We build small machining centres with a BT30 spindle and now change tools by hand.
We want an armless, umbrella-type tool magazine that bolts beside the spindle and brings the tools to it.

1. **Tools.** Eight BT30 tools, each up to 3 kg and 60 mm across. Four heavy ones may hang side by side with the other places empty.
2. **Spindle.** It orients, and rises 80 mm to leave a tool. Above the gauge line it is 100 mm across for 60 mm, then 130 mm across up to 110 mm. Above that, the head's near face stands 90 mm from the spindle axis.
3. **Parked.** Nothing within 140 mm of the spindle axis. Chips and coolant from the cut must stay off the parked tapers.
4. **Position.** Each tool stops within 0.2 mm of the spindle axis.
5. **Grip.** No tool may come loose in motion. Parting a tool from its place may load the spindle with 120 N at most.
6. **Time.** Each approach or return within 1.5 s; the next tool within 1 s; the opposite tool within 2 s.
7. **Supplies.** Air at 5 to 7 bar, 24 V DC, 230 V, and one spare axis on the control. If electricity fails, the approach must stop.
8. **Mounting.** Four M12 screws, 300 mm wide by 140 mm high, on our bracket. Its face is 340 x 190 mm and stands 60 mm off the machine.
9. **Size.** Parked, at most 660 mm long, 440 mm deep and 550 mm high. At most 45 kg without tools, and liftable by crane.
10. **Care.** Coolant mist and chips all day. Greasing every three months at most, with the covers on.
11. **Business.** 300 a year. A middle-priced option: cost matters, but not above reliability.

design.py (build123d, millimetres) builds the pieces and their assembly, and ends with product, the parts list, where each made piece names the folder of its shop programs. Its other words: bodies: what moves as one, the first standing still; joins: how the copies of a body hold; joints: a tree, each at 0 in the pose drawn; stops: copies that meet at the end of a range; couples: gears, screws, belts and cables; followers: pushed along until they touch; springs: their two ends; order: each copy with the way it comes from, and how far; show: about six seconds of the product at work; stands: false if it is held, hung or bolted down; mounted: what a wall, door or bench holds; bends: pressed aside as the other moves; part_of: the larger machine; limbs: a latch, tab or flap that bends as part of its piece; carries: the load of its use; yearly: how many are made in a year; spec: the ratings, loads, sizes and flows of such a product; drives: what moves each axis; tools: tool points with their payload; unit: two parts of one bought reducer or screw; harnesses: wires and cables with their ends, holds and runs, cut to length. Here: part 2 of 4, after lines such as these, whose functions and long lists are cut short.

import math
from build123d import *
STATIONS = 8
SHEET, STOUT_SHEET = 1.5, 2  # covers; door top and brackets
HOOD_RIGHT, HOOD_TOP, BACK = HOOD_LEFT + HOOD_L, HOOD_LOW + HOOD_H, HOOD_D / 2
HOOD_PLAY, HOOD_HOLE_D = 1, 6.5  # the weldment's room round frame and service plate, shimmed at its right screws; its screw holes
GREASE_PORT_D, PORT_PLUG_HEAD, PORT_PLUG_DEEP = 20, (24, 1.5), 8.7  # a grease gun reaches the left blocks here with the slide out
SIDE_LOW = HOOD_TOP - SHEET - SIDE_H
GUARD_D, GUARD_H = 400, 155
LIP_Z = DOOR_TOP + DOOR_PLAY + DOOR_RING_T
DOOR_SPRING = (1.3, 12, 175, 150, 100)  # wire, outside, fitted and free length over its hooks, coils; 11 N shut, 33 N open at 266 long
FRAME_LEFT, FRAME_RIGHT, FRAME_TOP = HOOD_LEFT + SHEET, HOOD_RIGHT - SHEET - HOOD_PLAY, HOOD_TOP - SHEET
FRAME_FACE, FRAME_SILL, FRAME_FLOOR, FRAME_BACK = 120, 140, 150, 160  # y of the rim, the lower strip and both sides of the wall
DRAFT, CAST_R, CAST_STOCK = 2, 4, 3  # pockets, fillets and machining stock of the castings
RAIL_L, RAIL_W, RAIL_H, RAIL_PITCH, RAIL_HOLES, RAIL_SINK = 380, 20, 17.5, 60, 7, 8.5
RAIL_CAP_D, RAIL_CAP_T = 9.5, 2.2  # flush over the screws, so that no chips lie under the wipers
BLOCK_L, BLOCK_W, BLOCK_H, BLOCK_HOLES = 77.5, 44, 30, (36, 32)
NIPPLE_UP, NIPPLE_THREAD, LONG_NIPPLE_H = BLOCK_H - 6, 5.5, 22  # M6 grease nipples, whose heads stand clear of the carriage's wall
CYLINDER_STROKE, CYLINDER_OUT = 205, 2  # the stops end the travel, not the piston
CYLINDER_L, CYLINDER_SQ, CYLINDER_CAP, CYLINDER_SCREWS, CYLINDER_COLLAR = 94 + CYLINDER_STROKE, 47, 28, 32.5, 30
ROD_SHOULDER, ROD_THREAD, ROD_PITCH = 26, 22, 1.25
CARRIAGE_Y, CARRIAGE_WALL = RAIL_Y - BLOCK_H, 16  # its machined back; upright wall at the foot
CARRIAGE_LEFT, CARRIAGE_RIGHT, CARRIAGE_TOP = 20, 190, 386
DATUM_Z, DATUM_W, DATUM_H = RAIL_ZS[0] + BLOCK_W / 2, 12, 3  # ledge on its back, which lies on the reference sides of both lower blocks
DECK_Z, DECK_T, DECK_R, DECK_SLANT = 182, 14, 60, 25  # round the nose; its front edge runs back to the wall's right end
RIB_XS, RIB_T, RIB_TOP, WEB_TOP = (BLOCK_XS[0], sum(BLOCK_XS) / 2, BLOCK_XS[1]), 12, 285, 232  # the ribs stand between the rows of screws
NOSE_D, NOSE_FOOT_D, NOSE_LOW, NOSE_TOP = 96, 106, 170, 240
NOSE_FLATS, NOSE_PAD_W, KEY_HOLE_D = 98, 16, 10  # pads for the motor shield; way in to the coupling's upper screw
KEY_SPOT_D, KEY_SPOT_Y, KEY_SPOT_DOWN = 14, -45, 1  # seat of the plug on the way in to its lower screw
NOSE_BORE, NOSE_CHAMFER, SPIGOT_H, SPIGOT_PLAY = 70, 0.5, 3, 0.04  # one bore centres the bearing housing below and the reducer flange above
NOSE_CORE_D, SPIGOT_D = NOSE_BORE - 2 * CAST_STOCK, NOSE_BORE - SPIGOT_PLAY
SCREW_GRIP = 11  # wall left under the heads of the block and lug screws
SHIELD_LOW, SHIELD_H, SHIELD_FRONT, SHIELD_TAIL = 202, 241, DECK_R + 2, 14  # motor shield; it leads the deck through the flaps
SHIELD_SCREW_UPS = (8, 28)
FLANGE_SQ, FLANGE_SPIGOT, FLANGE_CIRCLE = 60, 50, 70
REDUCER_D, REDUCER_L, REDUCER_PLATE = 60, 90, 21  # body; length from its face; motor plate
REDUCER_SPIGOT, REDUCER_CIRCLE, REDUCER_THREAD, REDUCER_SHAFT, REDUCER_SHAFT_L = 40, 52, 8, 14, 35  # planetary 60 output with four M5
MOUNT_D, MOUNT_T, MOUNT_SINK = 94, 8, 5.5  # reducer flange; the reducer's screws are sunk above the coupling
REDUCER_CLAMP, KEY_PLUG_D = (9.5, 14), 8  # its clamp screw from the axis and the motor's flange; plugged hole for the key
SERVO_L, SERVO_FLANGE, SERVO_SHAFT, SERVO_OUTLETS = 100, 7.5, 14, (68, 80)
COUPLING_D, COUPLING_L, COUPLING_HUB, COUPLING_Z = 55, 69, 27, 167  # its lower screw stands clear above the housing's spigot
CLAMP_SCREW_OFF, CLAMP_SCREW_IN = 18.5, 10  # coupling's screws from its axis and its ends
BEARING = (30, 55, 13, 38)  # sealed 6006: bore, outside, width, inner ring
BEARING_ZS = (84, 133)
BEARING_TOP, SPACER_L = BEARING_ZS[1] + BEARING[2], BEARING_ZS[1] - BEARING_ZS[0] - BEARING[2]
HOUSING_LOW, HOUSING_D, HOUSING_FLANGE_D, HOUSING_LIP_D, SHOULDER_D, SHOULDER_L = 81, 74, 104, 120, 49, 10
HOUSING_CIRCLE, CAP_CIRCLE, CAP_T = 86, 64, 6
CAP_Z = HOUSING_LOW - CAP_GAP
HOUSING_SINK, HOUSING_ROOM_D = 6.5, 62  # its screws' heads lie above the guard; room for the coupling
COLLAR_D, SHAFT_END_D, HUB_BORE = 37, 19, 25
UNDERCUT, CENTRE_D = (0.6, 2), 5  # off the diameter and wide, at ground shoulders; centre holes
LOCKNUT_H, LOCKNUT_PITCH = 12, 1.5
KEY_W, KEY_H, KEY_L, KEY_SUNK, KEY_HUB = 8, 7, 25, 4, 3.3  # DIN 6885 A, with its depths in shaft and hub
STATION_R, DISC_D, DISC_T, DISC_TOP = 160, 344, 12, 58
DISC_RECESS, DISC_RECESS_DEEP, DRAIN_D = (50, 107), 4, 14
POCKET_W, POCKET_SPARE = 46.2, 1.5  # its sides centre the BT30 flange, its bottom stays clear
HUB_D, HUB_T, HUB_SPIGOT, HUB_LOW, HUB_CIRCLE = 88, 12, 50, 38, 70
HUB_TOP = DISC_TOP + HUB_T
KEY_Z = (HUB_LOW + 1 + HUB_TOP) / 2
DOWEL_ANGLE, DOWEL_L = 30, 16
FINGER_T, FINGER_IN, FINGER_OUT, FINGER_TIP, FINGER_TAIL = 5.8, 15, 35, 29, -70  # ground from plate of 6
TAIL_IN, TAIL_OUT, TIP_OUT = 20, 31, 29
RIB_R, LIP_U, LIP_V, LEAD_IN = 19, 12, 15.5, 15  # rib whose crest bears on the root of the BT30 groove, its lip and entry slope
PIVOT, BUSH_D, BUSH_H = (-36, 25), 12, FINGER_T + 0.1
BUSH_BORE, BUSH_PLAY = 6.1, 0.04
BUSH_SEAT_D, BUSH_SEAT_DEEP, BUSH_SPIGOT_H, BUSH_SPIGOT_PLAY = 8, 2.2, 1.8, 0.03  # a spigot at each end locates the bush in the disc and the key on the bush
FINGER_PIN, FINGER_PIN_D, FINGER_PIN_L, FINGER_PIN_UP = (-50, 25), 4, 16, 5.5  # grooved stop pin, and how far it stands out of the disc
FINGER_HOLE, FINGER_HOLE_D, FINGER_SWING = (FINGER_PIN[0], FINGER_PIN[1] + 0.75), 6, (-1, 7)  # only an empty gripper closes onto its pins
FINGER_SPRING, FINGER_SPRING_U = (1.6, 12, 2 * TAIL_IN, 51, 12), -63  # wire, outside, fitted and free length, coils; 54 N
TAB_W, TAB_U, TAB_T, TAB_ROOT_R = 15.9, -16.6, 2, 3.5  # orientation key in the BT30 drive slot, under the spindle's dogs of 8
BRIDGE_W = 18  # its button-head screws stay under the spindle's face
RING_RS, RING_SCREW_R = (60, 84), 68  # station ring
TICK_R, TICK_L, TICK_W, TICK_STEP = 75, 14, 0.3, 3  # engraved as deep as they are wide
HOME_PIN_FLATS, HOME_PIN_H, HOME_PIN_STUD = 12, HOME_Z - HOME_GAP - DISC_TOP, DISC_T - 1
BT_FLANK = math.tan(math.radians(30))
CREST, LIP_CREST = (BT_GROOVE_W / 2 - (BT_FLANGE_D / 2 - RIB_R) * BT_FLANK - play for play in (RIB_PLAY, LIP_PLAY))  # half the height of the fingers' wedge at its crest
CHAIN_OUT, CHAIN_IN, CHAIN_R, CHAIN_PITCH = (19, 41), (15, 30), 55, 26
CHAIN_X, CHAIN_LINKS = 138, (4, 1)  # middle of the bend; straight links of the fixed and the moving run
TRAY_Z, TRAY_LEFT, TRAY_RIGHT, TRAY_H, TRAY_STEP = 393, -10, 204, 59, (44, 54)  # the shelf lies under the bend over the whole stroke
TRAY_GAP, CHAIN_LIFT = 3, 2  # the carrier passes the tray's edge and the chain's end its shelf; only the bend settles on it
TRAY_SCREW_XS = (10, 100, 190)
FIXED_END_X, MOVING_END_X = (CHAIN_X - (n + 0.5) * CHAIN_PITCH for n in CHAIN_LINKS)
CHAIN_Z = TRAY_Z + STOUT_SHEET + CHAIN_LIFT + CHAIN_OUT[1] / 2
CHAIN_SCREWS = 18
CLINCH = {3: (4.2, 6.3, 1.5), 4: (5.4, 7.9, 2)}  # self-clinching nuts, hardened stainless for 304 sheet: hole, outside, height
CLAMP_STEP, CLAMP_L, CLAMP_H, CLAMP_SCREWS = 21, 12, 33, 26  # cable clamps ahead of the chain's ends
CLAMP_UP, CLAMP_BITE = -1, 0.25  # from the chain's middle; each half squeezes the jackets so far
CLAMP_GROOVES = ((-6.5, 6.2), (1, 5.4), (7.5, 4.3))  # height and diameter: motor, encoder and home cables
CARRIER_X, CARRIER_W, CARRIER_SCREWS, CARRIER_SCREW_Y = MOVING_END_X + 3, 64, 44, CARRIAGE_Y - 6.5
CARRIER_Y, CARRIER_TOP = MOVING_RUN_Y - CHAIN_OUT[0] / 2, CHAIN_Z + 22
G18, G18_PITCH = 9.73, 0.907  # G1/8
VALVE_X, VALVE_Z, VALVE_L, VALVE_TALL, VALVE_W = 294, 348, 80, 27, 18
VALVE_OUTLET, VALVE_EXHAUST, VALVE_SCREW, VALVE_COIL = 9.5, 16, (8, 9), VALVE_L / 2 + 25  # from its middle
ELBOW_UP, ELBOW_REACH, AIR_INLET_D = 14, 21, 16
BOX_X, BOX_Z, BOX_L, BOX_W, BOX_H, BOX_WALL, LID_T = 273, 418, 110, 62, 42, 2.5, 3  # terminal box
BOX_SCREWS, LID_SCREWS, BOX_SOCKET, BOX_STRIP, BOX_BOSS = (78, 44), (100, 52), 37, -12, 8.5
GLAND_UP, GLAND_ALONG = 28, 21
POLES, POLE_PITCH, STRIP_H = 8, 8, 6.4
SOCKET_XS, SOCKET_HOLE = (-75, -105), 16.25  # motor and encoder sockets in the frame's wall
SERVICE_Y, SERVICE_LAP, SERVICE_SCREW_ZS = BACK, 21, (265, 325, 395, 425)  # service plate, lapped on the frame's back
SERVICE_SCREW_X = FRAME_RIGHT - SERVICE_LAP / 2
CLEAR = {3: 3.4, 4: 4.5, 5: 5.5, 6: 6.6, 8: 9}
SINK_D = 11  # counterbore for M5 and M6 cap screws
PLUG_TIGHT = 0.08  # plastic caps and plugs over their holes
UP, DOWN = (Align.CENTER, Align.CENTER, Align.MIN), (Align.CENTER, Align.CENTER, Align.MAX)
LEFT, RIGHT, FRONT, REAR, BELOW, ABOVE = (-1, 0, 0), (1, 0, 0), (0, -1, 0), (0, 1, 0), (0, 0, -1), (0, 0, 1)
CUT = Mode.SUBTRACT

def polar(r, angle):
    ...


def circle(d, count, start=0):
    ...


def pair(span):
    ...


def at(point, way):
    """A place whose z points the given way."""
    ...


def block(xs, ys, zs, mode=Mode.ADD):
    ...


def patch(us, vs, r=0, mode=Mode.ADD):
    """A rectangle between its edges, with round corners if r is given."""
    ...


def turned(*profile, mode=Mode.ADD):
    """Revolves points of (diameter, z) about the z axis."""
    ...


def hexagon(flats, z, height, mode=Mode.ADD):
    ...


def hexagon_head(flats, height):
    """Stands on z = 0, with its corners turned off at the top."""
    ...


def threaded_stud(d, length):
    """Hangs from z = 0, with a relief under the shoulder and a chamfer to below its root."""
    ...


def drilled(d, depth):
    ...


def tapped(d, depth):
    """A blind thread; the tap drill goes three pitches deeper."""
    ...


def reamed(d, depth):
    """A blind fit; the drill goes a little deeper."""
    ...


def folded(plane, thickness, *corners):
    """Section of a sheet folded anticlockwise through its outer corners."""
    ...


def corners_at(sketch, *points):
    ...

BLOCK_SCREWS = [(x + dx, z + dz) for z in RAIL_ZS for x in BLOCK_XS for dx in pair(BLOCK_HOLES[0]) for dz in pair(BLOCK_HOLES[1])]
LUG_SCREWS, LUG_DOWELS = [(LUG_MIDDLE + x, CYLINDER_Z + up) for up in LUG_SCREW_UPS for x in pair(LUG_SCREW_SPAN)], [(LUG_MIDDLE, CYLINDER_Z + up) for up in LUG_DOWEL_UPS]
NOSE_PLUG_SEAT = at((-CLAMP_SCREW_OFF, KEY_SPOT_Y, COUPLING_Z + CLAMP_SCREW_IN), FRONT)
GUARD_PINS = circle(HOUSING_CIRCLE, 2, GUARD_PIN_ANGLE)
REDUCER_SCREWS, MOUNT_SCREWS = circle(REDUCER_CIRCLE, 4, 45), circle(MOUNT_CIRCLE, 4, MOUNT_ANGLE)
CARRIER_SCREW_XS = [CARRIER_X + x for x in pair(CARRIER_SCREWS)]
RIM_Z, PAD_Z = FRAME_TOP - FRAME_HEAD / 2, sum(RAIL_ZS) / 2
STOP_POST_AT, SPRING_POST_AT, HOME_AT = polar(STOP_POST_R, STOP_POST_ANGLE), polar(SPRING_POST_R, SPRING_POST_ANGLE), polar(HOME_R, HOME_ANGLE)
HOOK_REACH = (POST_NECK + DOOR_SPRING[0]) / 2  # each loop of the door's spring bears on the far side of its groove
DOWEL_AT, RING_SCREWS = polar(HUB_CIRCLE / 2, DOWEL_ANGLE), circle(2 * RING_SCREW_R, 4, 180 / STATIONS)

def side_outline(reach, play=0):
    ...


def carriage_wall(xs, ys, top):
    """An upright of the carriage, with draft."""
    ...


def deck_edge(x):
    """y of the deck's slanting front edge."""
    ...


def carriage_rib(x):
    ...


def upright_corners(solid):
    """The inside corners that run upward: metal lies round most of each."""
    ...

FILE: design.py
def carriage_pattern():
    """Nose, back wall, web and ribs on a deck, under which the mould parts; with stock on the back, the wall's top and both ends of the nose."""
    deck_top, ledge, rough = DECK_Z + DECK_T, CAST_R + 1.5, CARRIAGE_Y + 2 * CAST_STOCK
    left, right, back = CARRIAGE_LEFT - ledge, CARRIAGE_RIGHT + ledge, rough + 3 * ledge
    with BuildPart() as pattern:
        with BuildSketch(Plane.XY.offset(deck_top).rotated((0, 0, 90))):
            Circle(NOSE_D / 2)
        extrude(amount=NOSE_TOP + CAST_STOCK - deck_top, taper=DRAFT / 2)
        add(carriage_wall(pair(NOSE_PAD_W), pair(NOSE_FLATS + 2 * CAST_STOCK), NOSE_TOP + CAST_STOCK))
        add(carriage_wall((CARRIAGE_LEFT, CARRIAGE_RIGHT), (CARRIAGE_Y - CARRIAGE_WALL, rough + ledge), CARRIAGE_TOP + CAST_STOCK))
        add(carriage_wall((CARRIAGE_LEFT, CARRIAGE_LEFT + RIB_T), (0, CARRIAGE_Y), WEB_TOP))
        for x in RIB_XS:
            add(carriage_rib(x))
        fillet(upright_corners(pattern.solid()), CAST_R)
        with BuildSketch(Plane.XY.offset(DECK_Z)) as deck:
            Polygon(polar(DECK_R, DECK_SLANT - 90), (right, deck_edge(right)), (right, back), (left, back), (left, 0), align=None)
            Circle(DECK_R)
            fillet(corners_at(deck, (right, deck_edge(right)), (left, math.sqrt(DECK_R ** 2 - left ** 2))), 2 * CAST_R)
        extrude(amount=DECK_T, taper=DRAFT)
        top = max((face for face in pattern.faces().filter_by(Plane.XY) if abs(face.center().Z - deck_top) < 0.01), key=lambda face: face.area)
        fillet(top.inner_wires()[0].edges(), CAST_R - 1)
        with BuildSketch(Plane.XY.offset(DECK_Z)):
            Circle(NOSE_FOOT_D / 2)
        extrude(amount=NOSE_LOW - CAST_STOCK - DECK_Z, taper=DRAFT)
        fillet(pattern.faces().filter_by(Plane.XY).sort_by(Axis.Z)[1].inner_wires()[0].edges(), CAST_R)
        split(bisect_by=Plane((0, rough, DECK_Z), z_dir=(0, *polar(1, DRAFT / 2))), keep=Keep.BOTTOM)
    return pattern.part


def nose_core():
    """The cored room for the coupling, with stock for boring."""
    with BuildPart() as core:
        with Locations((0, 0, NOSE_LOW - CAST_STOCK)):
            Cylinder(NOSE_CORE_D / 2, NOSE_TOP - NOSE_LOW + 2 * CAST_STOCK, align=UP)
    return core.part


def make_carriage():
    """Drawn from the magazine's datum."""
    with BuildPart() as carriage:
        add(carriage_pattern())
        add(nose_core(), mode=CUT)
        # milled faces: ledge, foot and wall's top; back; top of the nose; flats for the motor shield
        block(pair(4 * CARRIAGE_RIGHT), (-BACK, CARRIAGE_Y + DATUM_H), (NOSE_LOW, CARRIAGE_TOP), Mode.INTERSECT)
        for zs in ((NOSE_LOW, DATUM_Z), (DATUM_Z + DATUM_W, CARRIAGE_TOP)):
            block(pair(4 * CARRIAGE_RIGHT), (CARRIAGE_Y, BACK), zs, CUT)
        with Locations((0, 0, NOSE_TOP + CAST_STOCK)):
            drilled(2 * DECK_R, CAST_STOCK)
        for side in (-1, 1):
            block(pair(NOSE_PAD_W + 2 * CAST_R), (side * NOSE_FLATS / 2, side * DECK_R), (SHIELD_LOW - 1, NOSE_TOP), CUT)
        with Locations(at((0, 0, NOSE_LOW), BELOW)):  # bored through in one pass
            drilled(NOSE_BORE, NOSE_TOP - NOSE_LOW)
        chamfer([edge for edge in carriage.edges().filter_by(GeomType.CIRCLE) if abs(2 * edge.radius - NOSE_BORE) < 0.01], NOSE_CHAMFER)
        with Locations([(*p, NOSE_TOP) for p in MOUNT_SCREWS] + [(x, CARRIER_SCREW_Y, CARRIAGE_TOP) for x in CARRIER_SCREW_XS]):
            tapped(5, 14)
        with Locations([at((*p, NOSE_LOW), BELOW) for p in circle(HOUSING_CIRCLE, 4, 45)]):
            tapped(6, 14)
        with Locations([at((0, side * NOSE_FLATS / 2, SHIELD_LOW + up), (0, side, 0)) for side in (-1, 1) for up in SHIELD_SCREW_UPS]):
            drilled(5, NOSE_FLATS / 2)  # M5 through the wall
        with Locations(at((-CLAMP_SCREW_OFF, -NOSE_D / 2, COUPLING_Z + COUPLING_L - CLAMP_SCREW_IN), FRONT)):
            drilled(KEY_HOLE_D, NOSE_D / 2)
        with Locations(NOSE_PLUG_SEAT):
            drilled(KEY_PLUG_D, NOSE_D / 2)
            with Locations((0, -KEY_SPOT_DOWN)):
                Cylinder(KEY_SPOT_D / 2, DECK_R, align=UP, mode=CUT)
        with Locations([at((x, CARRIAGE_Y, z), REAR) for x, z in LUG_DOWELS]):
            reamed(6, DOWEL_L / 2 + 0.5)
        for d, places in ((5, BLOCK_SCREWS), (6, LUG_SCREWS)):
            with Locations([at((x, CARRIAGE_Y - CARRIAGE_WALL, z), FRONT) for x, z in places]):
                drilled(CLEAR[d], CARRIAGE_WALL)
                drilled(SINK_D, CARRIAGE_WALL - SCREW_GRIP)
    return carriage.part


def make_reducer_flange():
    """Origin on the face that meets the carriage. Its top is a planetary 60 mount, and it lifts off with reducer and servo."""
    with BuildPart() as flange:
        turned((REDUCER_SPIGOT + 1, -SPIGOT_H), (SPIGOT_D - 1, -SPIGOT_H), (SPIGOT_D, 0.5 - SPIGOT_H), (SPIGOT_D, 0), (MOUNT_D - 1, 0), (MOUNT_D, 0.5), (MOUNT_D, MOUNT_T - 0.5),
               (MOUNT_D - 1, MOUNT_T), (REDUCER_SPIGOT + 1, MOUNT_T), (REDUCER_SPIGOT, MOUNT_T - 0.5), (REDUCER_SPIGOT, 0.5 - SPIGOT_H))
        with Locations([at((*p, -SPIGOT_H), BELOW) for p in REDUCER_SCREWS]):
            drilled(CLEAR[5], SPIGOT_H + MOUNT_T)
            drilled(SINK_D, MOUNT_SINK)
        with Locations([(*p, MOUNT_T) for p in MOUNT_SCREWS]):
            drilled(CLEAR[5], MOUNT_T)
    return flange.part


def chain_end_holes(x, z):
    """Holes for a chain's end bracket at x and for the cable clamp ahead of it."""
    with Locations([(x, z + up) for up in pair(CHAIN_SCREWS)]):
        Circle(CLINCH[4][0] / 2)
    with Locations([(x - CLAMP_STEP, z + CLAMP_UP + up) for up in pair(CLAMP_SCREWS)]):
        Circle(CLINCH[3][0] / 2)


def make_chain_tray():
    """Origin on the frame's rim, under the shelf."""
    front = CARRIER_Y + TRAY_GAP - FRAME_FACE
    with BuildPart() as tray:
        extrude(folded(Plane.YZ.offset(TRAY_LEFT), STOUT_SHEET, (front, 0), (0, 0), (0, TRAY_H)), TRAY_RIGHT - TRAY_LEFT, dir=RIGHT)
        with BuildSketch():  # the servo passes here
            patch((TRAY_LEFT - 20, TRAY_STEP[0]), (front - 20, TRAY_STEP[1] - FRAME_FACE), 10)
        extrude(amount=STOUT_SHEET, mode=CUT)
        with BuildSketch(Plane.XZ):
            with Locations([(x, RIM_Z - TRAY_Z) for x in TRAY_SCREW_XS]):
                Circle(CLEAR[5] / 2)
            chain_end_holes(FIXED_END_X, CHAIN_Z - TRAY_Z)
        extrude(amount=STOUT_SHEET, mode=CUT)
    return tray.part


def make_chain_carrier():
    """Origin on the carriage's top, in the plane of the disc's axis."""
    with BuildPart() as carrier:
        outer = CARRIER_Y - STOUT_SHEET
        extrude(folded(Plane.YZ, STOUT_SHEET, (outer, CARRIER_TOP - CARRIAGE_TOP), (outer, 0), (CARRIAGE_Y + 2, 0)), CARRIER_W / 2, both=True)
        with Locations([(x - CARRIER_X, CARRIER_SCREW_Y, STOUT_SHEET) for x in CARRIER_SCREW_XS]):
            drilled(CLEAR[5], STOUT_SHEET)
        with BuildSketch(Plane.XZ.offset(-CARRIER_Y)):
            chain_end_holes(MOVING_END_X - CARRIER_X, CHAIN_Z - CARRIAGE_TOP)
        extrude(amount=STOUT_SHEET, mode=CUT)
    return carrier.part


def make_cable_clamp():
    """One of two halves; the cables run along x in the face z = 0."""
    with BuildPart() as clamp:
        Box(CLAMP_L, CLAMP_H, CHAIN_OUT[0] / 2, align=UP)
        for up, d in CLAMP_GROOVES:
            with Locations(at((0, up, -CLAMP_BITE), RIGHT)):
                Cylinder(d / 2, CLAMP_L, mode=CUT)
        with Locations([(0, up, CHAIN_OUT[0] / 2) for up in pair(CLAMP_SCREWS)]):
            drilled(CLEAR[3], CHAIN_OUT[0] / 2)
    return clamp.part


def make_service_plate():
    """Closes the side cover's back and carries valve and terminal box; origin as the side cover's."""
    with BuildPart() as plate:
        with BuildSketch(Plane.XZ):
            add(side_outline(HOOD_RIGHT - FRAME_RIGHT + SERVICE_LAP, HOOD_PLAY))
            with Locations([(SERVICE_SCREW_X - HOOD_RIGHT, z - SIDE_LOW) for z in SERVICE_SCREW_ZS]):
                Circle(CLEAR[5] / 2, mode=CUT)
            with Locations((VALVE_X - HOOD_RIGHT, VALVE_Z - SIDE_LOW)):
                with Locations([(side * VALVE_SCREW[0], VALVE_SCREW[1]) for side in (-1, 1)]):
                    Circle(CLEAR[3] / 2, mode=CUT)
                with Locations((0, VALVE_TALL / 2 + ELBOW_UP)):
                    Circle(AIR_INLET_D / 2, mode=CUT)
            with Locations((BOX_X - HOOD_RIGHT, BOX_Z - SIDE_LOW)):
                with GridLocations(*BOX_SCREWS, 2, 2):
                    Circle(CLEAR[4] / 2, mode=CUT)
                with Locations((BOX_SOCKET, 0)):
                    Circle(SOCKET_HOLE / 2, mode=CUT)
        extrude(amount=-STOUT_SHEET)
    return plate.part


# ---------------------------------------------------------------- bearing unit, disc and grippers

def make_bearing_housing():
    """Origin on the face that meets the carriage."""
    low, flange, lip, seat = (z - NOSE_LOW for z in (HOUSING_LOW, GUARD_H, LIP_Z, BEARING_TOP))
    bore = BEARING[1]
    with BuildPart() as housing:
        turned((bore + 1, low), (HOUSING_D - 2, low), (HOUSING_D, low + 1), (HOUSING_D, flange), (HOUSING_FLANGE_D - 1, flange), (HOUSING_FLANGE_D, flange + 0.5), (HOUSING_FLANGE_D, lip),
               (HOUSING_LIP_D - 1, lip), (HOUSING_LIP_D, lip + 0.5), (HOUSING_LIP_D, -1), (HOUSING_LIP_D - 2, 0), (SPIGOT_D, 0), (SPIGOT_D, SPIGOT_H - 0.5), (SPIGOT_D - 1, SPIGOT_H),
               (HOUSING_ROOM_D + 1, SPIGOT_H), (HOUSING_ROOM_D, SPIGOT_H - 0.5), (HOUSING_ROOM_D, seat + SHOULDER_L), (SHOULDER_D, seat + SHOULDER_L), (SHOULDER_D, seat), (bore, seat), (bore, low + 1))
        with Locations([at((*p, flange), BELOW) for p in circle(HOUSING_CIRCLE, 4, 45)]):
            drilled(CLEAR[6], -flange)
            drilled(SINK_D, HOUSING_SINK)
        with Locations([(*p, 0) for p in circle(HOUSING_CIRCLE, 4)]):
            drilled(5, -flange)  # M5 through, for the guard
        with Locations(GUARD_PINS):
            drilled(FINGER_PIN_D, -flange)
        with Locations([at((*p, low), BELOW) for p in circle(CAP_CIRCLE, 6)]):
            tapped(4, 12)
    return housing.part


def make_bearing_cap():
    spigot, high, bore = BEARING[1] - 0.1, BEARING_ZS[0] - CAP_Z, COLLAR_D + 1
    with BuildPart() as cap:
        turned((bore + 1, -CAP_T), (HOUSING_D - 1, -CAP_T), (HOUSING_D, 0.5 - CAP_T), (HOUSING_D, 0), (spigot, 0), (spigot, high - 0.5), (spigot - 1, high), (SHOULDER_D, high),
               (SHOULDER_D, 0), (bore, 0), (bore, 0.5 - CAP_T))
        with Locations(circle(CAP_CIRCLE, 6)):
            drilled(CLEAR[4], CAP_T)
    return cap.part


# Ground seats of the shaft, from the shoulder that the hub is drawn against: diameter, start, end
HUB_SEAT = (HUB_BORE - 0.02, HUB_LOW + 1 - HUB_TOP, -UNDERCUT[1])
LOWER_JOURNAL = (BEARING[0] + 0.01, BEARING_ZS[0] + UNDERCUT[1] - HUB_TOP, BEARING_ZS[0] + BEARING[2] + 3 - HUB_TOP)
UPPER_JOURNAL = (BEARING[0] + 0.01, BEARING_ZS[1] - 3 - HUB_TOP, BEARING_TOP - 1 - HUB_TOP)
SHAFT_END = COUPLING_Z + COUPLING_HUB - HUB_TOP


def make_disc_shaft():
    """From below: hub's end, collar, journals with a waist between them, coupling's end."""
    hub, lower, upper = ([(d, start), (d, end)] for d, start, end in (HUB_SEAT, LOWER_JOURNAL, UPPER_JOURNAL))
    foot, seat, top, waist, tip = HUB_SEAT[1], BEARING_ZS[0] - HUB_TOP, UPPER_JOURNAL[2], BEARING[0] - UNDERCUT[0], SHAFT_END_D - 0.01
    low, high, relief, centre = foot - LOCKNUT_H - 2, top + LOCKNUT_H + 2, 2 * LOCKNUT_PITCH, CENTRE_D / 2 / math.tan(math.radians(30))
    with BuildPart() as shaft:
        turned((0, low + centre), (CENTRE_D, low), (HUB_BORE - 2.4, low), (HUB_BORE, low + 1.2), (HUB_BORE, foot - relief), (HUB_BORE - 2.4, foot - relief), (HUB_BORE - 2.4, foot),
               *hub, (HUB_BORE - UNDERCUT[0], HUB_SEAT[2]), (HUB_BORE - UNDERCUT[0], 0), (0, 0))
        turned((0, 0), (COLLAR_D - 1, 0), (COLLAR_D, 0.5), (COLLAR_D, seat), (0, seat))
        turned((0, seat), (waist, seat), (waist, LOWER_JOURNAL[1]), *lower, (waist, LOWER_JOURNAL[2] + 2), (waist, UPPER_JOURNAL[1] - 2), *upper, (0, top))
        turned((0, top), (BEARING[0] - 2.4, top), (BEARING[0] - 2.4, top + relief), (BEARING[0], top + relief), (BEARING[0], high - 1.2), (BEARING[0] - 2.4, high),
               (tip, high), (tip, SHAFT_END - 1), (tip - 2, SHAFT_END), (CENTRE_D, SHAFT_END), (0, SHAFT_END - centre))
        with BuildSketch(Plane.YZ.offset(HUB_BORE / 2 - KEY_SUNK)):
            with Locations((0, KEY_Z - HUB_TOP)):
                SlotOverall(KEY_L, KEY_W, rotation=90)
        extrude(amount=KEY_H, mode=CUT)
    return shaft.part


def make_bearing_spacer():
    return tube(COLLAR_D, BEARING[0] + 0.1, SPACER_L, 0.3)


def make_outer_spacer():
    return tube(BEARING[1] - 0.1, SHOULDER_D, SPACER_L, 0.3)


def make_hub():
    """Origin on the face that meets the disc."""
    low, spigot = HUB_LOW - DISC_TOP, HUB_SPIGOT - 0.03
    with BuildPart() as hub:
        turned((HUB_BORE, low + 0.5), (HUB_BORE + 1, low), (spigot - 2, low), (spigot, low + 1), (spigot, 0), (HUB_D - 1, 0), (HUB_D, 0.5), (HUB_D, HUB_T - 1), (HUB_D - 2, HUB_T),
               (HUB_BORE + 2, HUB_T), (HUB_BORE, HUB_T - 1))
        block((0, HUB_BORE / 2 + KEY_HUB), pair(KEY_W), (low, HUB_T), CUT)
        with Locations([(*p, HUB_T) for p in circle(HUB_CIRCLE, 6)]):
            drilled(6, HUB_T)  # M6
        with Locations(at((*DOWEL_AT, 0), BELOW)):
            reamed(6, DOWEL_L / 2 + 0.5)
    return hub.part


def both_sides(point):
    return [point, (point[0], -point[1])]


def disc_outline():
    with BuildSketch() as outline:
        Circle(DISC_D / 2)
        with PolarLocations(STATION_R - POCKET_SPARE + POCKET_W / 2, STATIONS):
            SlotCenterToCenter(POCKET_W, POCKET_W, mode=CUT)
        fillet([v for v in outline.vertices() if math.hypot(v.X, v.Y) > DISC_D / 2 - 0.01], 5)
        Circle(HUB_SPIGOT / 2, mode=CUT)
    return outline.sketch


def make_tool_disc():
    """Origin on its top face."""
    with BuildPart() as disc:
        extrude(disc_outline(), -DISC_T)
        with BuildSketch():  # room for the springs
            Circle(DISC_RECESS[1])
            Circle(DISC_RECESS[0], mode=CUT)
        extrude(amount=-DISC_RECESS_DEEP, mode=CUT)
        with PolarLocations(DISC_RECESS[1] - 10, STATIONS, 180 / STATIONS):
            drilled(DRAIN_D, DISC_T)
        with PolarLocations(STATION_R, STATIONS):
            with Locations(both_sides(PIVOT)):
                drilled(6, DISC_T)  # M6
                drilled(BUSH_SEAT_D, BUSH_SEAT_DEEP)
            with Locations(both_sides(FINGER_PIN)):
                drilled(FINGER_PIN_D, DISC_T)
        with Locations(circle(HUB_CIRCLE, 6)):
            drilled(CLEAR[6], DISC_T)
        with Locations(HOME_AT):
            drilled(6, DISC_T)  # M6
        with Locations(DOWEL_AT):
            reamed(6, DOWEL_L / 2 + 0.5)
        with Locations(RING_SCREWS):
            drilled(4, DISC_T)  # M4
    return disc.part


def groove_cutter(plane, reach, crest):
    """What the BT30 flange takes from a finger: it leaves a 60 degree wedge with its crest at reach."""
    run = (FINGER_T / 2 - crest) / BT_FLANK
    with BuildSketch(plane) as section:
        Polygon((0, -FINGER_T / 2), (reach + run, -FINGER_T / 2), (reach, -crest), (reach, crest), (reach + run, FINGER_T / 2), (0, FINGER_T / 2), align=None)
    return section.sketch


def finger_outline():
    back = [(FINGER_TIP, TIP_OUT), (6, FINGER_OUT), (PIVOT[0] - 10, FINGER_OUT), (FINGER_TAIL, TAIL_OUT)]
    step = [(FINGER_PIN[0] - 5, TAIL_IN), (FINGER_PIN[0], FINGER_IN)]
    with BuildSketch() as outline:
        Polygon((FINGER_TIP, FINGER_IN), *back, (FINGER_TAIL, TAIL_IN), *step, align=None)
        fillet(corners_at(outline, *back, *step), 3)
        with Locations((FINGER_SPRING_U, TAIL_IN)):
            SlotOverall(12, 5, rotation=90)  # tang inside the spring
    return outline.sketch


def make_finger():
    """Origin on the holder's axis, in the middle of its groove; turned over, it is the other finger."""
    along, across = Vector(polar(1, LEAD_IN)), Vector(polar(1, 90 + LEAD_IN))
    with BuildPart() as finger:
        extrude(finger_outline(), FINGER_T / 2, both=True)
        revolve(groove_cutter(Plane.XZ, RIB_R, CREST), Axis.Z, mode=CUT)
        extrude(groove_cutter(Plane.YZ, LIP_V, LIP_CREST), FINGER_TIP, mode=CUT)
        extrude(groove_cutter(Plane(Vector(LIP_U, LIP_V) - across * 10 - along * 5, across, along), 10, LIP_CREST), FINGER_TIP, mode=CUT)
        with Locations((*PIVOT, FINGER_T / 2)):
            drilled(BUSH_D, FINGER_T)
        with Locations((*FINGER_HOLE, FINGER_T / 2)):
            drilled(FINGER_HOLE_D, FINGER_T)
    return finger.part


def make_pivot_bush():
    """Origin on the shoulder that meets the disc; both ends are alike."""
    with BuildPart() as bush:
        with Locations((0, 0, BUSH_H / 2)):
            Cylinder((BUSH_SEAT_D - BUSH_SPIGOT_PLAY) / 2, BUSH_H + 2 * BUSH_SPIGOT_H)
            chamfer(bush.edges().filter_by(GeomType.CIRCLE), 0.3)
            Cylinder((BUSH_D - BUSH_PLAY) / 2, BUSH_H)
            Cylinder(BUSH_BORE / 2, BUSH_H + 2 * BUSH_SPIGOT_H, mode=CUT)
    return bush.part


def make_orientation_key(stock=0):
    """Origin on the holder's axis; it bridges both pivots. The blank has stock round the tab and in the holes."""
    with BuildPart() as key:
        with BuildSketch() as outline:
            with Locations((PIVOT[0], 0)):
                SlotCenterToCenter(2 * PIVOT[1], BRIDGE_W, rotation=90)
            patch((PIVOT[0], TAB_U + stock), pair(TAB_W + 2 * stock))
            fillet(corners_at(outline, *both_sides((PIVOT[0] + BRIDGE_W / 2, TAB_W / 2 + stock))), TAB_ROOT_R)
            chamfer(outline.vertices().group_by(Axis.X)[-1], 1)
            with Locations(both_sides(PIVOT)):
                Circle(BUSH_SEAT_D / 2 - stock, mode=CUT)
        extrude(amount=TAB_T)
    return key.part


def make_station_ring():
    """A tick marks each station, and two more the first."""
    with BuildPart() as ring:
        with BuildSketch():
            Circle(RING_RS[1])
            Circle(RING_RS[0], mode=CUT)
            with Locations(circle(2 * RING_SCREW_R, 4, -180 / STATIONS)):
                Circle(CLEAR[4] / 2, mode=CUT)
        extrude(amount=SHEET)
        with BuildSketch(Plane.XY.offset(SHEET)):
            with PolarLocations(TICK_R, STATIONS):
                Rectangle(TICK_L, TICK_W)
            with Locations(both_sides((-TICK_R, TICK_STEP))):
                Rectangle(TICK_L, TICK_W)
        extrude(amount=-TICK_W, mode=CUT)
    return ring.part


def make_home_pin():
    with BuildPart() as pin:
        hexagon_head(HOME_PIN_FLATS, HOME_PIN_H)
        threaded_stud(6, HOME_PIN_STUD)
    return pin.part


def tube(outside, bore, length, edge=0):
    with BuildPart() as piece:
        Cylinder(outside / 2, length, align=UP)
        Cylinder(bore / 2, length, align=UP, mode=CUT)
        if edge:
            chamfer(piece.edges().filter_by(GeomType.CIRCLE), edge)
    return piece.part


def make_finger_spring():
    wire, outside, length = FINGER_SPRING[:3]
    return tube(outside, outside - 2 * wire, length)


def make_door_spring():
    wire, outside, length = DOOR_SPRING[:3]
    with BuildPart() as spring:
        add(tube(outside, outside - 2 * wire, length))
        with Locations([at((0, 0, z), REAR) for z in (HOOK_REACH, length - HOOK_REACH)]):
            Cylinder((outside - wire) / 2, outside, mode=CUT)
    return spring.part


# ---------------------------------------------------------------- standard parts

def cap_screw(d, length):
    head, key = {3: (5.5, 2.5), 4: (7, 3), 5: (8.5, 4), 6: (10, 5), 8: (13, 6)}[d]
    with BuildPart() as screw:
        turned((0, -length), (d - 1, -length), (d, 0.5 - length), (d, 0), (head, 0), (head, 0.9 * d), (head - 0.2 * d, d), (0, d))
        hexagon(key, d, -0.55 * d, CUT)
    return screw.part


def button_screw(d, length):
    head, key = {4: (7.6, 2.5), 5: (9.5, 3), 6: (10.5, 4)}[d]
    with BuildPart() as screw:
        Cylinder(head / 2, 0.55 * d, align=UP)
        fillet(screw.edges().sort_by(Axis.Z)[-1], 0.46 * d)
        turned((0, -length), (d - 1, -length), (d, 0.5 - length), (d, 0), (0, 0))
        hexagon(key, 0.55 * d, -0.35 * d, CUT)
    return screw.part


def tapping_screw(d, length, head):
    with BuildPart() as screw:
        turned((0, -length), (d, 0.8 * d - length), (d, 0), (head, 0), (head, 0.45 * d), (0.65 * head, 0.8 * d), (0, 0.8 * d))
    return screw.part


def nut(d, flats, height):
    with BuildPart() as piece:
        hexagon(flats, 0, height)
        Cylinder(d / 2, height, align=UP, mode=CUT)
    return piece.part


def clinch_nut(d):
    shank, outside, height = CLINCH[d]
    with BuildPart() as piece:
        turned((d, -0.9), (shank, -0.9), (shank, 0), (outside, 0), (outside, height), (d, height))
    return piece.part


def nylon_insert_nut(d, flats, height, overall):
    with BuildPart() as piece:
        add(nut(d, flats, height))
        turned((d, height), (flats - 0.4, height), (flats - 1.4, overall), (d, overall))
    return piece.part


def dowel(d, length):
    with BuildPart() as pin:
        Cylinder(d / 2, length, align=UP)
        chamfer(pin.edges().filter_by(GeomType.CIRCLE), d / 10)
    return pin.part


def grooved_pin(d, length):
    """Three grooves in its lower half throw up the ridges that grip."""
    with BuildPart() as pin:
        add(dowel(d, length))
        with Locations((0, 0, length / 2)):
            for side in (-17, 17):
                with PolarLocations(0.44 * d, 3, side):
                    Cylinder(0.07 * d, (length - d) / 2, align=DOWN)
            with PolarLocations(d / 2, 3):
                Box(0.2 * d, 0.2 * d, length / 2, rotation=(0, 0, 45), align=DOWN, mode=CUT)
    return pin.part


def lock_washer(outside, bore, thickness):
    with BuildPart() as washer:
        add(tube(outside, bore, thickness))
        block((0, outside), pair(0.3), (0, thickness), CUT)
    return washer.part


def inner_ring(bore, outside, width, ring):
    return tube(ring, bore, width, 0.3)


def outer_ring(bore, outside, width, ring):
    return tube(outside, ring + 0.2, width, 0.3)


def make_e_clip():
    with BuildPart() as clip:
        add(tube(11, 5, 0.7))
        block((0, 6), pair(4), (0, 0.7), CUT)
    return clip.part


def make_parallel_key():
    with BuildPart() as key:
        with BuildSketch(Plane.YZ):
            SlotOverall(KEY_L, KEY_W, rotation=90)
        extrude(amount=KEY_H)
    return key.part


def locknut(d, outside):
    with BuildPart() as piece:
        turned((d, 0), (outside - 5, 0), (outside, 2.5), (outside, LOCKNUT_H), (d, LOCKNUT_H))
        with PolarLocations(outside / 2, 3, 60):
            Box(4, 5, LOCKNUT_H, align=UP, mode=CUT)
        with Locations([Rot(Z=120 * k) * at((outside / 2, 0, 7), RIGHT) for k in range(3)]):
            drilled(6, 1)  # locking screws
    return piece.part


def make_lifting_eye():
    with BuildPart() as eye:
        turned((0, -13), (6.5, -13), (8, -12), (8, 0), (20, 0), (20, 6), (12, 10), (0, 10))
        with Locations(at((0, 0, 24), FRONT)):
            Torus(14, 4)
    return eye.part


# ---------------------------------------------------------------- bought units at their catalogue sizes

def rail_section(play):
    w, waist, h = RAIL_W / 2 + play, 7.3 + play, RAIL_H
    side = [(w, 0), (w, 0.45 * h), (waist, 0.58 * h), (waist, 0.68 * h), (w, 0.8 * h), (w, h - 1 + play), (w - 1, h + play)]
    with BuildSketch(Plane.YZ) as section:
        Polygon(*side, *[(-y, z) for y, z in reversed(side)], align=None)
    return section.sketch


def make_rail():
    with BuildPart() as rail:
        extrude(rail_section(0), RAIL_L / 2, both=True)
        with Locations((0, 0, RAIL_H)):
            with GridLocations(RAIL_PITCH, 1, RAIL_HOLES, 1):
                CounterBoreHole(3, RAIL_CAP_D / 2, RAIL_SINK)
    return rail.part


def make_rail_cap():
    with BuildPart() as cap:
        Cylinder(RAIL_CAP_D / 2 + PLUG_TIGHT / 2, RAIL_CAP_T, align=DOWN)
        chamfer(cap.edges().sort_by(Axis.Z)[0], 0.3)
    return cap.part


def nipple_head():
    """DIN 71412 cone head, which hangs from its tip."""
    with BuildPart() as head:
        turned((0, -7.5), (6, -7.5), (4.9, -6.1), (4.9, -4.7), (6.5, -3.7), (6.5, -2.6), (3.2, 0), (0, 0))
        drilled(2, 1)
        with Locations((0, 0, -0.9)):
            Sphere(0.9)  # the ball that closes it
    return head.part


def grease_nipple(flats, height, tip):
    with BuildPart() as nipple:
        with BuildSketch():
            RegularPolygon(flats / 2, 6, major_radius=False, rotation=30)
        extrude(amount=height)
        turned((0, -NIPPLE_THREAD), (4.8, -NIPPLE_THREAD), (6, 0.6 - NIPPLE_THREAD), (6, 0), (0, 0))
        with Locations(tip):
            add(nipple_head())
        with Locations(at((0, 0, -NIPPLE_THREAD), BELOW)):
            drilled(2.5, height + 1)
    return nipple.part


def make_long_nipple():
    return grease_nipple(7, LONG_NIPPLE_H - 7.5, Pos(0, 0, LONG_NIPPLE_H))


def make_angled_nipple():
    return grease_nipple(9, 12.5, at((12, 0, 8), RIGHT))


def make_port_plug():
    """Six barbed fingers wedge behind the panel."""
    (head, high), shank = PORT_PLUG_HEAD, GREASE_PORT_D - 0.1
    with BuildPart() as plug:
        turned((0, 0), (shank - 2.4, 0), (shank - 2.4, -PORT_PLUG_DEEP), (shank - 1, -PORT_PLUG_DEEP), (shank + 0.9, -3.8), (shank, -SHEET), (shank, 0), (head, 0), (head, high - 0.3),
               (head - 4, high), (0, high))
        with Locations((0, 0, -0.8)):
            with PolarLocations(shank / 2, 6):
                Box(6, 2, PORT_PLUG_DEEP, align=DOWN, mode=CUT)
    return plug.part


NIPPLE_SEAT = at((BLOCK_L / 2, 0, NIPPLE_UP), RIGHT)


def make_rail_block():
    with BuildPart() as runner:
        block(pair(50.5), pair(BLOCK_W), (4.6, BLOCK_H))
        block(pair(BLOCK_L), pair(BLOCK_W - 1.5), (4.6, BLOCK_H - 1.3))  # end caps with wipers
        extrude(rail_section(0.1), BLOCK_L / 2, both=True, mode=CUT)
        with Locations(NIPPLE_SEAT):
            drilled(6, NIPPLE_THREAD + 1)
        with Locations((0, 0, BLOCK_H)):
            with GridLocations(*BLOCK_HOLES, 2, 2):
                drilled(5, 6)
    return runner.part


PORT_BACKS = (CYLINDER_CAP / 2, CYLINDER_L - CYLINDER_CAP / 2)


def make_cylinder_body():
    with BuildPart() as body:
        with Locations([(0, 0, -back) for back in PORT_BACKS]):
            Box(CYLINDER_SQ, CYLINDER_SQ, CYLINDER_CAP)
        fillet(body.edges().filter_by(Axis.Z), 4.7)
        with BuildSketch(Plane.XY.offset(-CYLINDER_CAP)):
            RectangleRounded(CYLINDER_SQ - 3, CYLINDER_SQ - 3, 5.6)
            with PolarLocations(CYLINDER_SQ / 2 - 1.5, 4):
                Rectangle(6, 5.2, mode=CUT)  # sensor slots
            with PolarLocations(CYLINDER_SQ / 2 - 4, 4):
                Rectangle(1.6, 7.5, mode=CUT)
        extrude(amount=2 * CYLINDER_CAP - CYLINDER_L)
        turned((0, 18), (CYLINDER_COLLAR - 0.1, 18), (CYLINDER_COLLAR - 0.1, -CYLINDER_L - 4), (0, -CYLINDER_L - 4))
        turned((0, 18), (12.2, 18), (12.2, -CYLINDER_CAP), (32, -CYLINDER_CAP), (32, CYLINDER_CAP - CYLINDER_L), (0, CYLINDER_CAP - CYLINDER_L), mode=CUT)
        with Locations(Pos(), at((0, 0, -CYLINDER_L), BELOW)):
            with GridLocations(CYLINDER_SCREWS, CYLINDER_SCREWS, 2, 2):
                drilled(6, 16)
        for back, way in zip(PORT_BACKS, (ABOVE, BELOW)):
            with Locations(at((0, CYLINDER_SQ / 2, -back), REAR)):
                drilled(G18, 10)
                drilled(4, 14)
                with Locations((14, 0)):
                    drilled(5, 1.5)  # cushion screw
            with Locations(at((0, 11.5, -back), way)):
                drilled(3.5, CYLINDER_CAP)  # from the port to the bore
    return body.part


def make_cylinder_rod():
    tail, tip = CYLINDER_CAP - CYLINDER_L, ROD_SHOULDER + ROD_THREAD
    crown = -CYLINDER_CAP - CYLINDER_STROKE
    with BuildPart() as rod:
        turned((0, tail), (31.8, tail), (31.8, crown), (12, crown), (12, ROD_SHOULDER), (10, ROD_SHOULDER), (10, tip - 1), (8, tip), (0, tip))
        for side in (-1, 1):
            block(pair(12), (side * 5, side * 6), (ROD_SHOULDER - 7, ROD_SHOULDER), CUT)
    return rod.part


def make_reed_switch():
    with BuildPart() as switch:
        Box(26, 5.2, 6, align=UP)
        with Locations((9, 0, 6)):
            drilled(3, 1)  # clamp screw
    return switch.part


def make_servo_housing():
    with BuildPart() as housing:
        Box(FLANGE_SQ, FLANGE_SQ, SERVO_L - 17, align=DOWN)
        Box(FLANGE_SQ - 4, FLANGE_SQ - 4, SERVO_L, align=DOWN)  # encoder cover
        chamfer(housing.edges().filter_by(Axis.Z), 2.5)
        Cylinder(FLANGE_SPIGOT / 2, 3, align=UP)
        with Locations([(FLANGE_SQ / 2, 0, -z) for z in SERVO_OUTLETS]):
            Box(18, 18, 11)  # motor and encoder plugs
        with Locations([(*p, -SERVO_FLANGE) for p in circle(FLANGE_CIRCLE, 4, 45)]):
            Box(11, 11, SERVO_L, align=DOWN, mode=CUT)
            Cylinder(CLEAR[5] / 2, SERVO_FLANGE, align=UP, mode=CUT)
        with Locations((0, 0, 3)):
            drilled(SERVO_SHAFT + 0.2, 83)
    return housing.part


def make_servo_shaft():
    with BuildPart() as shaft:
        turned((0, -75), (SERVO_SHAFT, -75), (SERVO_SHAFT, 29.5), (SERVO_SHAFT - 1, 30), (0, 30))
    return shaft.part


def make_reducer_housing():
    """Origin on its output face."""
    plate = REDUCER_PLATE - REDUCER_L
    with BuildPart() as housing:
        with Locations((0, 0, plate)):
            Box(FLANGE_SQ, FLANGE_SQ, REDUCER_PLATE, align=DOWN)  # motor plate
        chamfer(housing.edges().filter_by(Axis.Z), 3)
        turned((0, plate), (REDUCER_D - 2, plate), (REDUCER_D, plate + 1), (REDUCER_D, -0.5), (REDUCER_D - 1, 0), (REDUCER_SPIGOT, 0), (REDUCER_SPIGOT, SPIGOT_H), (0, SPIGOT_H))
        turned((0, SPIGOT_H), (REDUCER_SHAFT + 0.2, SPIGOT_H), (REDUCER_SHAFT + 0.2, 33 - REDUCER_L), (26, 33 - REDUCER_L), (26, 7 - REDUCER_L), (FLANGE_SPIGOT, 7 - REDUCER_L),
               (FLANGE_SPIGOT, -REDUCER_L), (0, -REDUCER_L), mode=CUT)
        with Locations(REDUCER_SCREWS):
            drilled(5, REDUCER_THREAD)
        with Locations([at((*p, -REDUCER_L), BELOW) for p in circle(FLANGE_CIRCLE, 4, 45)]):
            drilled(5, 10)
        with Locations(REDUCER_PLUG_SEAT):
            drilled(KEY_PLUG_D, FLANGE_SQ / 2)
    return housing.part


REDUCER_PLUG_SEAT = at((-FLANGE_SQ / 2, -REDUCER_CLAMP[0], REDUCER_CLAMP[1] - REDUCER_L), LEFT)


def make_key_plug():
    shank = KEY_PLUG_D + PLUG_TIGHT
    with BuildPart() as plug:
        turned((0, -5), (shank - 1, -5), (shank, -4), (shank, 0), (KEY_PLUG_D + 2, 0), (KEY_PLUG_D + 2, 1), (0, 1))
    return plug.part


def make_reducer_shaft():
    with BuildPart() as shaft:
        turned((0, 46 - REDUCER_L), (8.2, 46 - REDUCER_L), (8.2, 33 - REDUCER_L), (REDUCER_SHAFT, 33 - REDUCER_L), (REDUCER_SHAFT, REDUCER_SHAFT_L - 0.5),
               (REDUCER_SHAFT - 1, REDUCER_SHAFT_L), (0, REDUCER_SHAFT_L))
    return shaft.part

def make_reducer_input():
    """Clamp hub and sun shaft; origin on the motor's flange."""
    with BuildPart() as hub:
        turned((SERVO_SHAFT, 8), (25.6, 8), (25.6, 32.7), (8, 32.7), (8, 45), (0, 45), (0, 31), (SERVO_SHAFT, 31))
        block(pair(1), (-13, 0), (8, 22), CUT)
        with Locations(at((-3, -REDUCER_CLAMP[0], REDUCER_CLAMP[1]), LEFT)):
            Cylinder(3, 10, align=UP, mode=CUT)
            Cylinder(2, 2.5, align=UP)
    return hub.part


def make_coupling():
    wave = (COUPLING_L - 2 * COUPLING_HUB) / 4
    with BuildPart() as coupling:
        turned((SHAFT_END_D, 0), (COUPLING_D, 0), (COUPLING_D, COUPLING_L), (REDUCER_SHAFT, COUPLING_L), (REDUCER_SHAFT, COUPLING_L - COUPLING_HUB), (33.6, COUPLING_L - COUPLING_HUB),
               (33.6, COUPLING_HUB), (SHAFT_END_D, COUPLING_HUB))
        with BuildSketch(Plane.XZ):
            with Locations([(COUPLING_D / 2, COUPLING_HUB + k * wave) for k in range(5)]):
                SlotOverall(20, 1.7)
        revolve(axis=Axis.Z, mode=CUT)
        for z in (CLAMP_SCREW_IN, COUPLING_L - CLAMP_SCREW_IN):  # slit and screw of each clamp hub
            block((-COUPLING_D / 2, 0), pair(1), (z - CLAMP_SCREW_IN, z + CLAMP_SCREW_IN), CUT)
            with Locations(at((-CLAMP_SCREW_OFF, -8, z), FRONT)):
                Cylinder(5.3, COUPLING_D, align=UP, mode=CUT)
                Cylinder(5, 6, align=UP)
    return coupling.part


def make_valve_body():
    """Lies on z = 0; supply and exhausts face +y, the outlets -y."""
    with BuildPart() as body:
        Box(VALVE_L, VALVE_TALL, VALVE_W, align=UP)
        with Locations([(side * VALVE_SCREW[0], VALVE_SCREW[1], VALVE_W) for side in (-1, 1)]):
            drilled(3.3, VALVE_W)
        with Locations(VALVE_PORTS):
            drilled(G18, 8)
        for upper, lower in ((0, -VALVE_OUTLET), (VALVE_EXHAUST, VALVE_OUTLET)):
            with Locations(Plane(((upper + lower) / 2, 0, VALVE_W / 2), z_dir=(upper - lower, VALVE_TALL - 13, 0))):
                Cylinder(2.1, 18)
    return body.part


VALVE_PORTS = [at((x, VALVE_TALL / 2, VALVE_W / 2), REAR) for x in (0, -VALVE_EXHAUST, VALVE_EXHAUST)] + [at((x, -VALVE_TALL / 2, VALVE_W / 2), FRONT) for x in (-VALVE_OUTLET, VALVE_OUTLET)]


def make_valve_coil():
    """Pilot block, coil and plug of one end."""
    near, far = (VALVE_COIL + x for x in pair(26))
    with BuildPart() as coil:
        block((VALVE_L / 2, near), pair(VALVE_TALL - 1), (0.3, VALVE_W - 0.3))
        block((near, far), pair(VALVE_W), (0.3, VALVE_W + 3))
        with Locations((VALVE_COIL, 0, VALVE_W + 3)):
            Box(17, 17, 20, align=UP)
            Cylinder(6, 28, align=UP)  # cable gland
        with Locations(at((far, 0, VALVE_W / 2), RIGHT)):
            Cylinder(6, 4, align=UP)
    return coil.part


def fitting(needle):
    """A swivelling push-in elbow, G1/8 for a 6 mm hose; a flow control has a needle screw on top."""
    with BuildPart() as body:
        hexagon(13, 0, 5)
        turned((0, -6), (G18 - 1, -6), (G18, -5.5), (G18, 5), (12.8, 5), (12.8, ELBOW_UP + 7), (0, ELBOW_UP + 7))
        if needle:
            hexagon(8, ELBOW_UP + 7, 3)
            with Locations((0, 0, ELBOW_UP + 10)):
                Cylinder(3.5, 6, align=UP)
        with Locations(at((ELBOW_REACH, 0, ELBOW_UP), RIGHT)):
            Cylinder(6, ELBOW_REACH, align=DOWN)
            drilled(6.2, 16)
            drilled(4, ELBOW_REACH)
        turned((0, -6), (4.2, -6), (4.2, ELBOW_UP + 3), (0, ELBOW_UP + 3), mode=CUT)
    return body.part


def make_silencer():
    with BuildPart() as silencer:
        hexagon(12, 0, 4)
        turned((0, -6), (G18, -6), (G18, 4), (7, 15), (0, 15))
        Cylinder(2.5, 20, mode=CUT)
    return silencer.part


def make_home_sensor():
    """Its face is the origin, its M12 plug on top."""
    with BuildPart() as sensor:
        turned((0, 0), (12, 0), (12, 42), (10.6, 42), (10.6, 50), (12, 50), (12, 60), (8.2, 60), (8.2, 51), (0, 51))
        with Locations([(*p, 51) for p in circle(5, 4, 45)]):
            Cylinder(0.5, 7, align=UP)
    return sensor.part


def chain_band(high):
    with BuildSketch() as band:
        Circle(CHAIN_R + high / 2)
        Circle(CHAIN_R - high / 2, mode=CUT)
        patch((-2 * CHAIN_R, 0), pair(4 * CHAIN_R), mode=CUT)
        for links, y in zip(CHAIN_LINKS, (CHAIN_R, -CHAIN_R)):
            patch((-links * CHAIN_PITCH, 0), (y - high / 2, y + high / 2))
    return band.sketch


def make_drag_chain():
    """Origin in the middle of its bend."""
    links = [Pos(-(k + 0.5) * CHAIN_PITCH, y) for count, y in zip(CHAIN_LINKS, (CHAIN_R, -CHAIN_R)) for k in range(count)] + [Rot(Z=-180 * (k + 0.5) / 7) * Pos(0, CHAIN_R) for k in range(7)]
    with BuildPart() as chain:
        extrude(chain_band(CHAIN_OUT[0]), CHAIN_OUT[1] / 2, both=True)
        chamfer([edge for side in (0, -1) for edge in chain.edges().group_by(Axis.Z)[side] if edge.length > CHAIN_OUT[0] + 1], 2)
        extrude(chain_band(CHAIN_IN[0]), CHAIN_IN[1] / 2, both=True, mode=CUT)
        with Locations(links):
            Box(CHAIN_PITCH / 2, 1.5 * CHAIN_OUT[0], CHAIN_IN[1], mode=CUT)  # between the cross bars
    return chain.part


def make_chain_end():
    with BuildPart() as end:
        Box(CHAIN_PITCH, CHAIN_OUT[1], CHAIN_OUT[0], align=UP)
        chamfer(end.edges().filter_by(Axis.X), 2)
        block(pair(CHAIN_PITCH), pair(CHAIN_IN[1]), (2, CHAIN_OUT[0]), CUT)
        with Locations([(0, y, 2) for y in pair(CHAIN_SCREWS)]):
            drilled(CLEAR[4], 2)
    return end.part


def make_terminal_box():
    """Lies on z = 0, drilled for its glands and socket."""
    with BuildPart() as box:
        with BuildSketch():
            RectangleRounded(BOX_L, BOX_W, 4)
        extrude(amount=BOX_H)
        with BuildSketch(Plane.XY.offset(BOX_WALL)):
            Rectangle(BOX_L - 2 * BOX_WALL, BOX_W - 2 * BOX_WALL)
            with GridLocations(*LID_SCREWS, 2, 2):
                Circle(4.5, mode=CUT)
        extrude(amount=BOX_H, mode=CUT)
        with Locations((BOX_STRIP, 0, BOX_BOSS)):
            Box(POLES * POLE_PITCH, 8, BOX_BOSS, align=DOWN)
            with Locations([(x, 0) for x in pair(4 * POLE_PITCH)]):
                drilled(1.7, 7.5)
        with Locations((0, 0, BOX_H)):
            with GridLocations(*LID_SCREWS, 2, 2):
                drilled(2.3, 14)
        with Locations((0, 0, BOX_WALL)):
            with GridLocations(*BOX_SCREWS, 2, 2):
                drilled(CLEAR[4], BOX_WALL)
            with Locations((BOX_SOCKET, 0)):
                drilled(SOCKET_HOLE, BOX_WALL)
        for place, d in zip(GLAND_SEATS, (12.3, 20.3)):
            with Locations(place):
                drilled(d, BOX_WALL)
    return box.part


GLAND_SEATS = [at((-BOX_L / 2, 0, GLAND_UP - 6), LEFT), at((GLAND_ALONG, -BOX_W / 2, GLAND_UP), FRONT)]


def make_box_lid():
    with BuildPart() as lid:
        with BuildSketch():
            RectangleRounded(BOX_L, BOX_W, 4)
            with GridLocations(*LID_SCREWS, 2, 2):
                Circle(1.6, mode=CUT)
        extrude(amount=LID_T)
    return lid.part


def make_terminal_strip():
    with BuildPart() as strip:
        Box(POLES * POLE_PITCH - 3, 5.1, 2.5, align=UP)
        with GridLocations(POLE_PITCH, 1, POLES, 1):
            Box(POLE_PITCH - 1, 16.5, STRIP_H, align=UP)
        with Locations((0, 0, 13)):
            with GridLocations(POLE_PITCH, 8.4, POLES, 2):
                Cylinder(3, 13, align=DOWN)
                drilled(4.4, 9.6)
            with GridLocations(POLE_PITCH, 1, POLES - 1, 1):
                drilled(2.7, 13)
        with Locations(at((0, 9, 3.4), REAR)):
            with GridLocations(POLE_PITCH, 1, POLES, 1):
                drilled(4.5, 18)
    return strip.part


def make_terminals():
    """The strip's brass tubes with their screws."""
    with BuildPart() as brass:
        with Locations((0, 0, 11)):
            with GridLocations(POLE_PITCH, 8.4, POLES, 2):
                Cylinder(2, 7.6, align=DOWN)
                Box(5, 0.8, 2, mode=CUT)
        with Locations(at((0, 0, 3.4), REAR)):
            with GridLocations(POLE_PITCH, 1, POLES, 1):
                Cylinder(2.2, 13)
                Cylinder(1.4, 13, mode=CUT)
    return brass.part


def gland(d, flats, height, bore):
    with BuildPart() as body:
        hexagon(flats, 0, 4)
        hexagon(flats, 6, height - 12)
        turned((0, -8), (d, -8), (d, height - 6), (flats - 1, height - 6), (bore + 3, height), (0, height))
        Cylinder(bore / 2, 3 * height, mode=CUT)
    return body.part
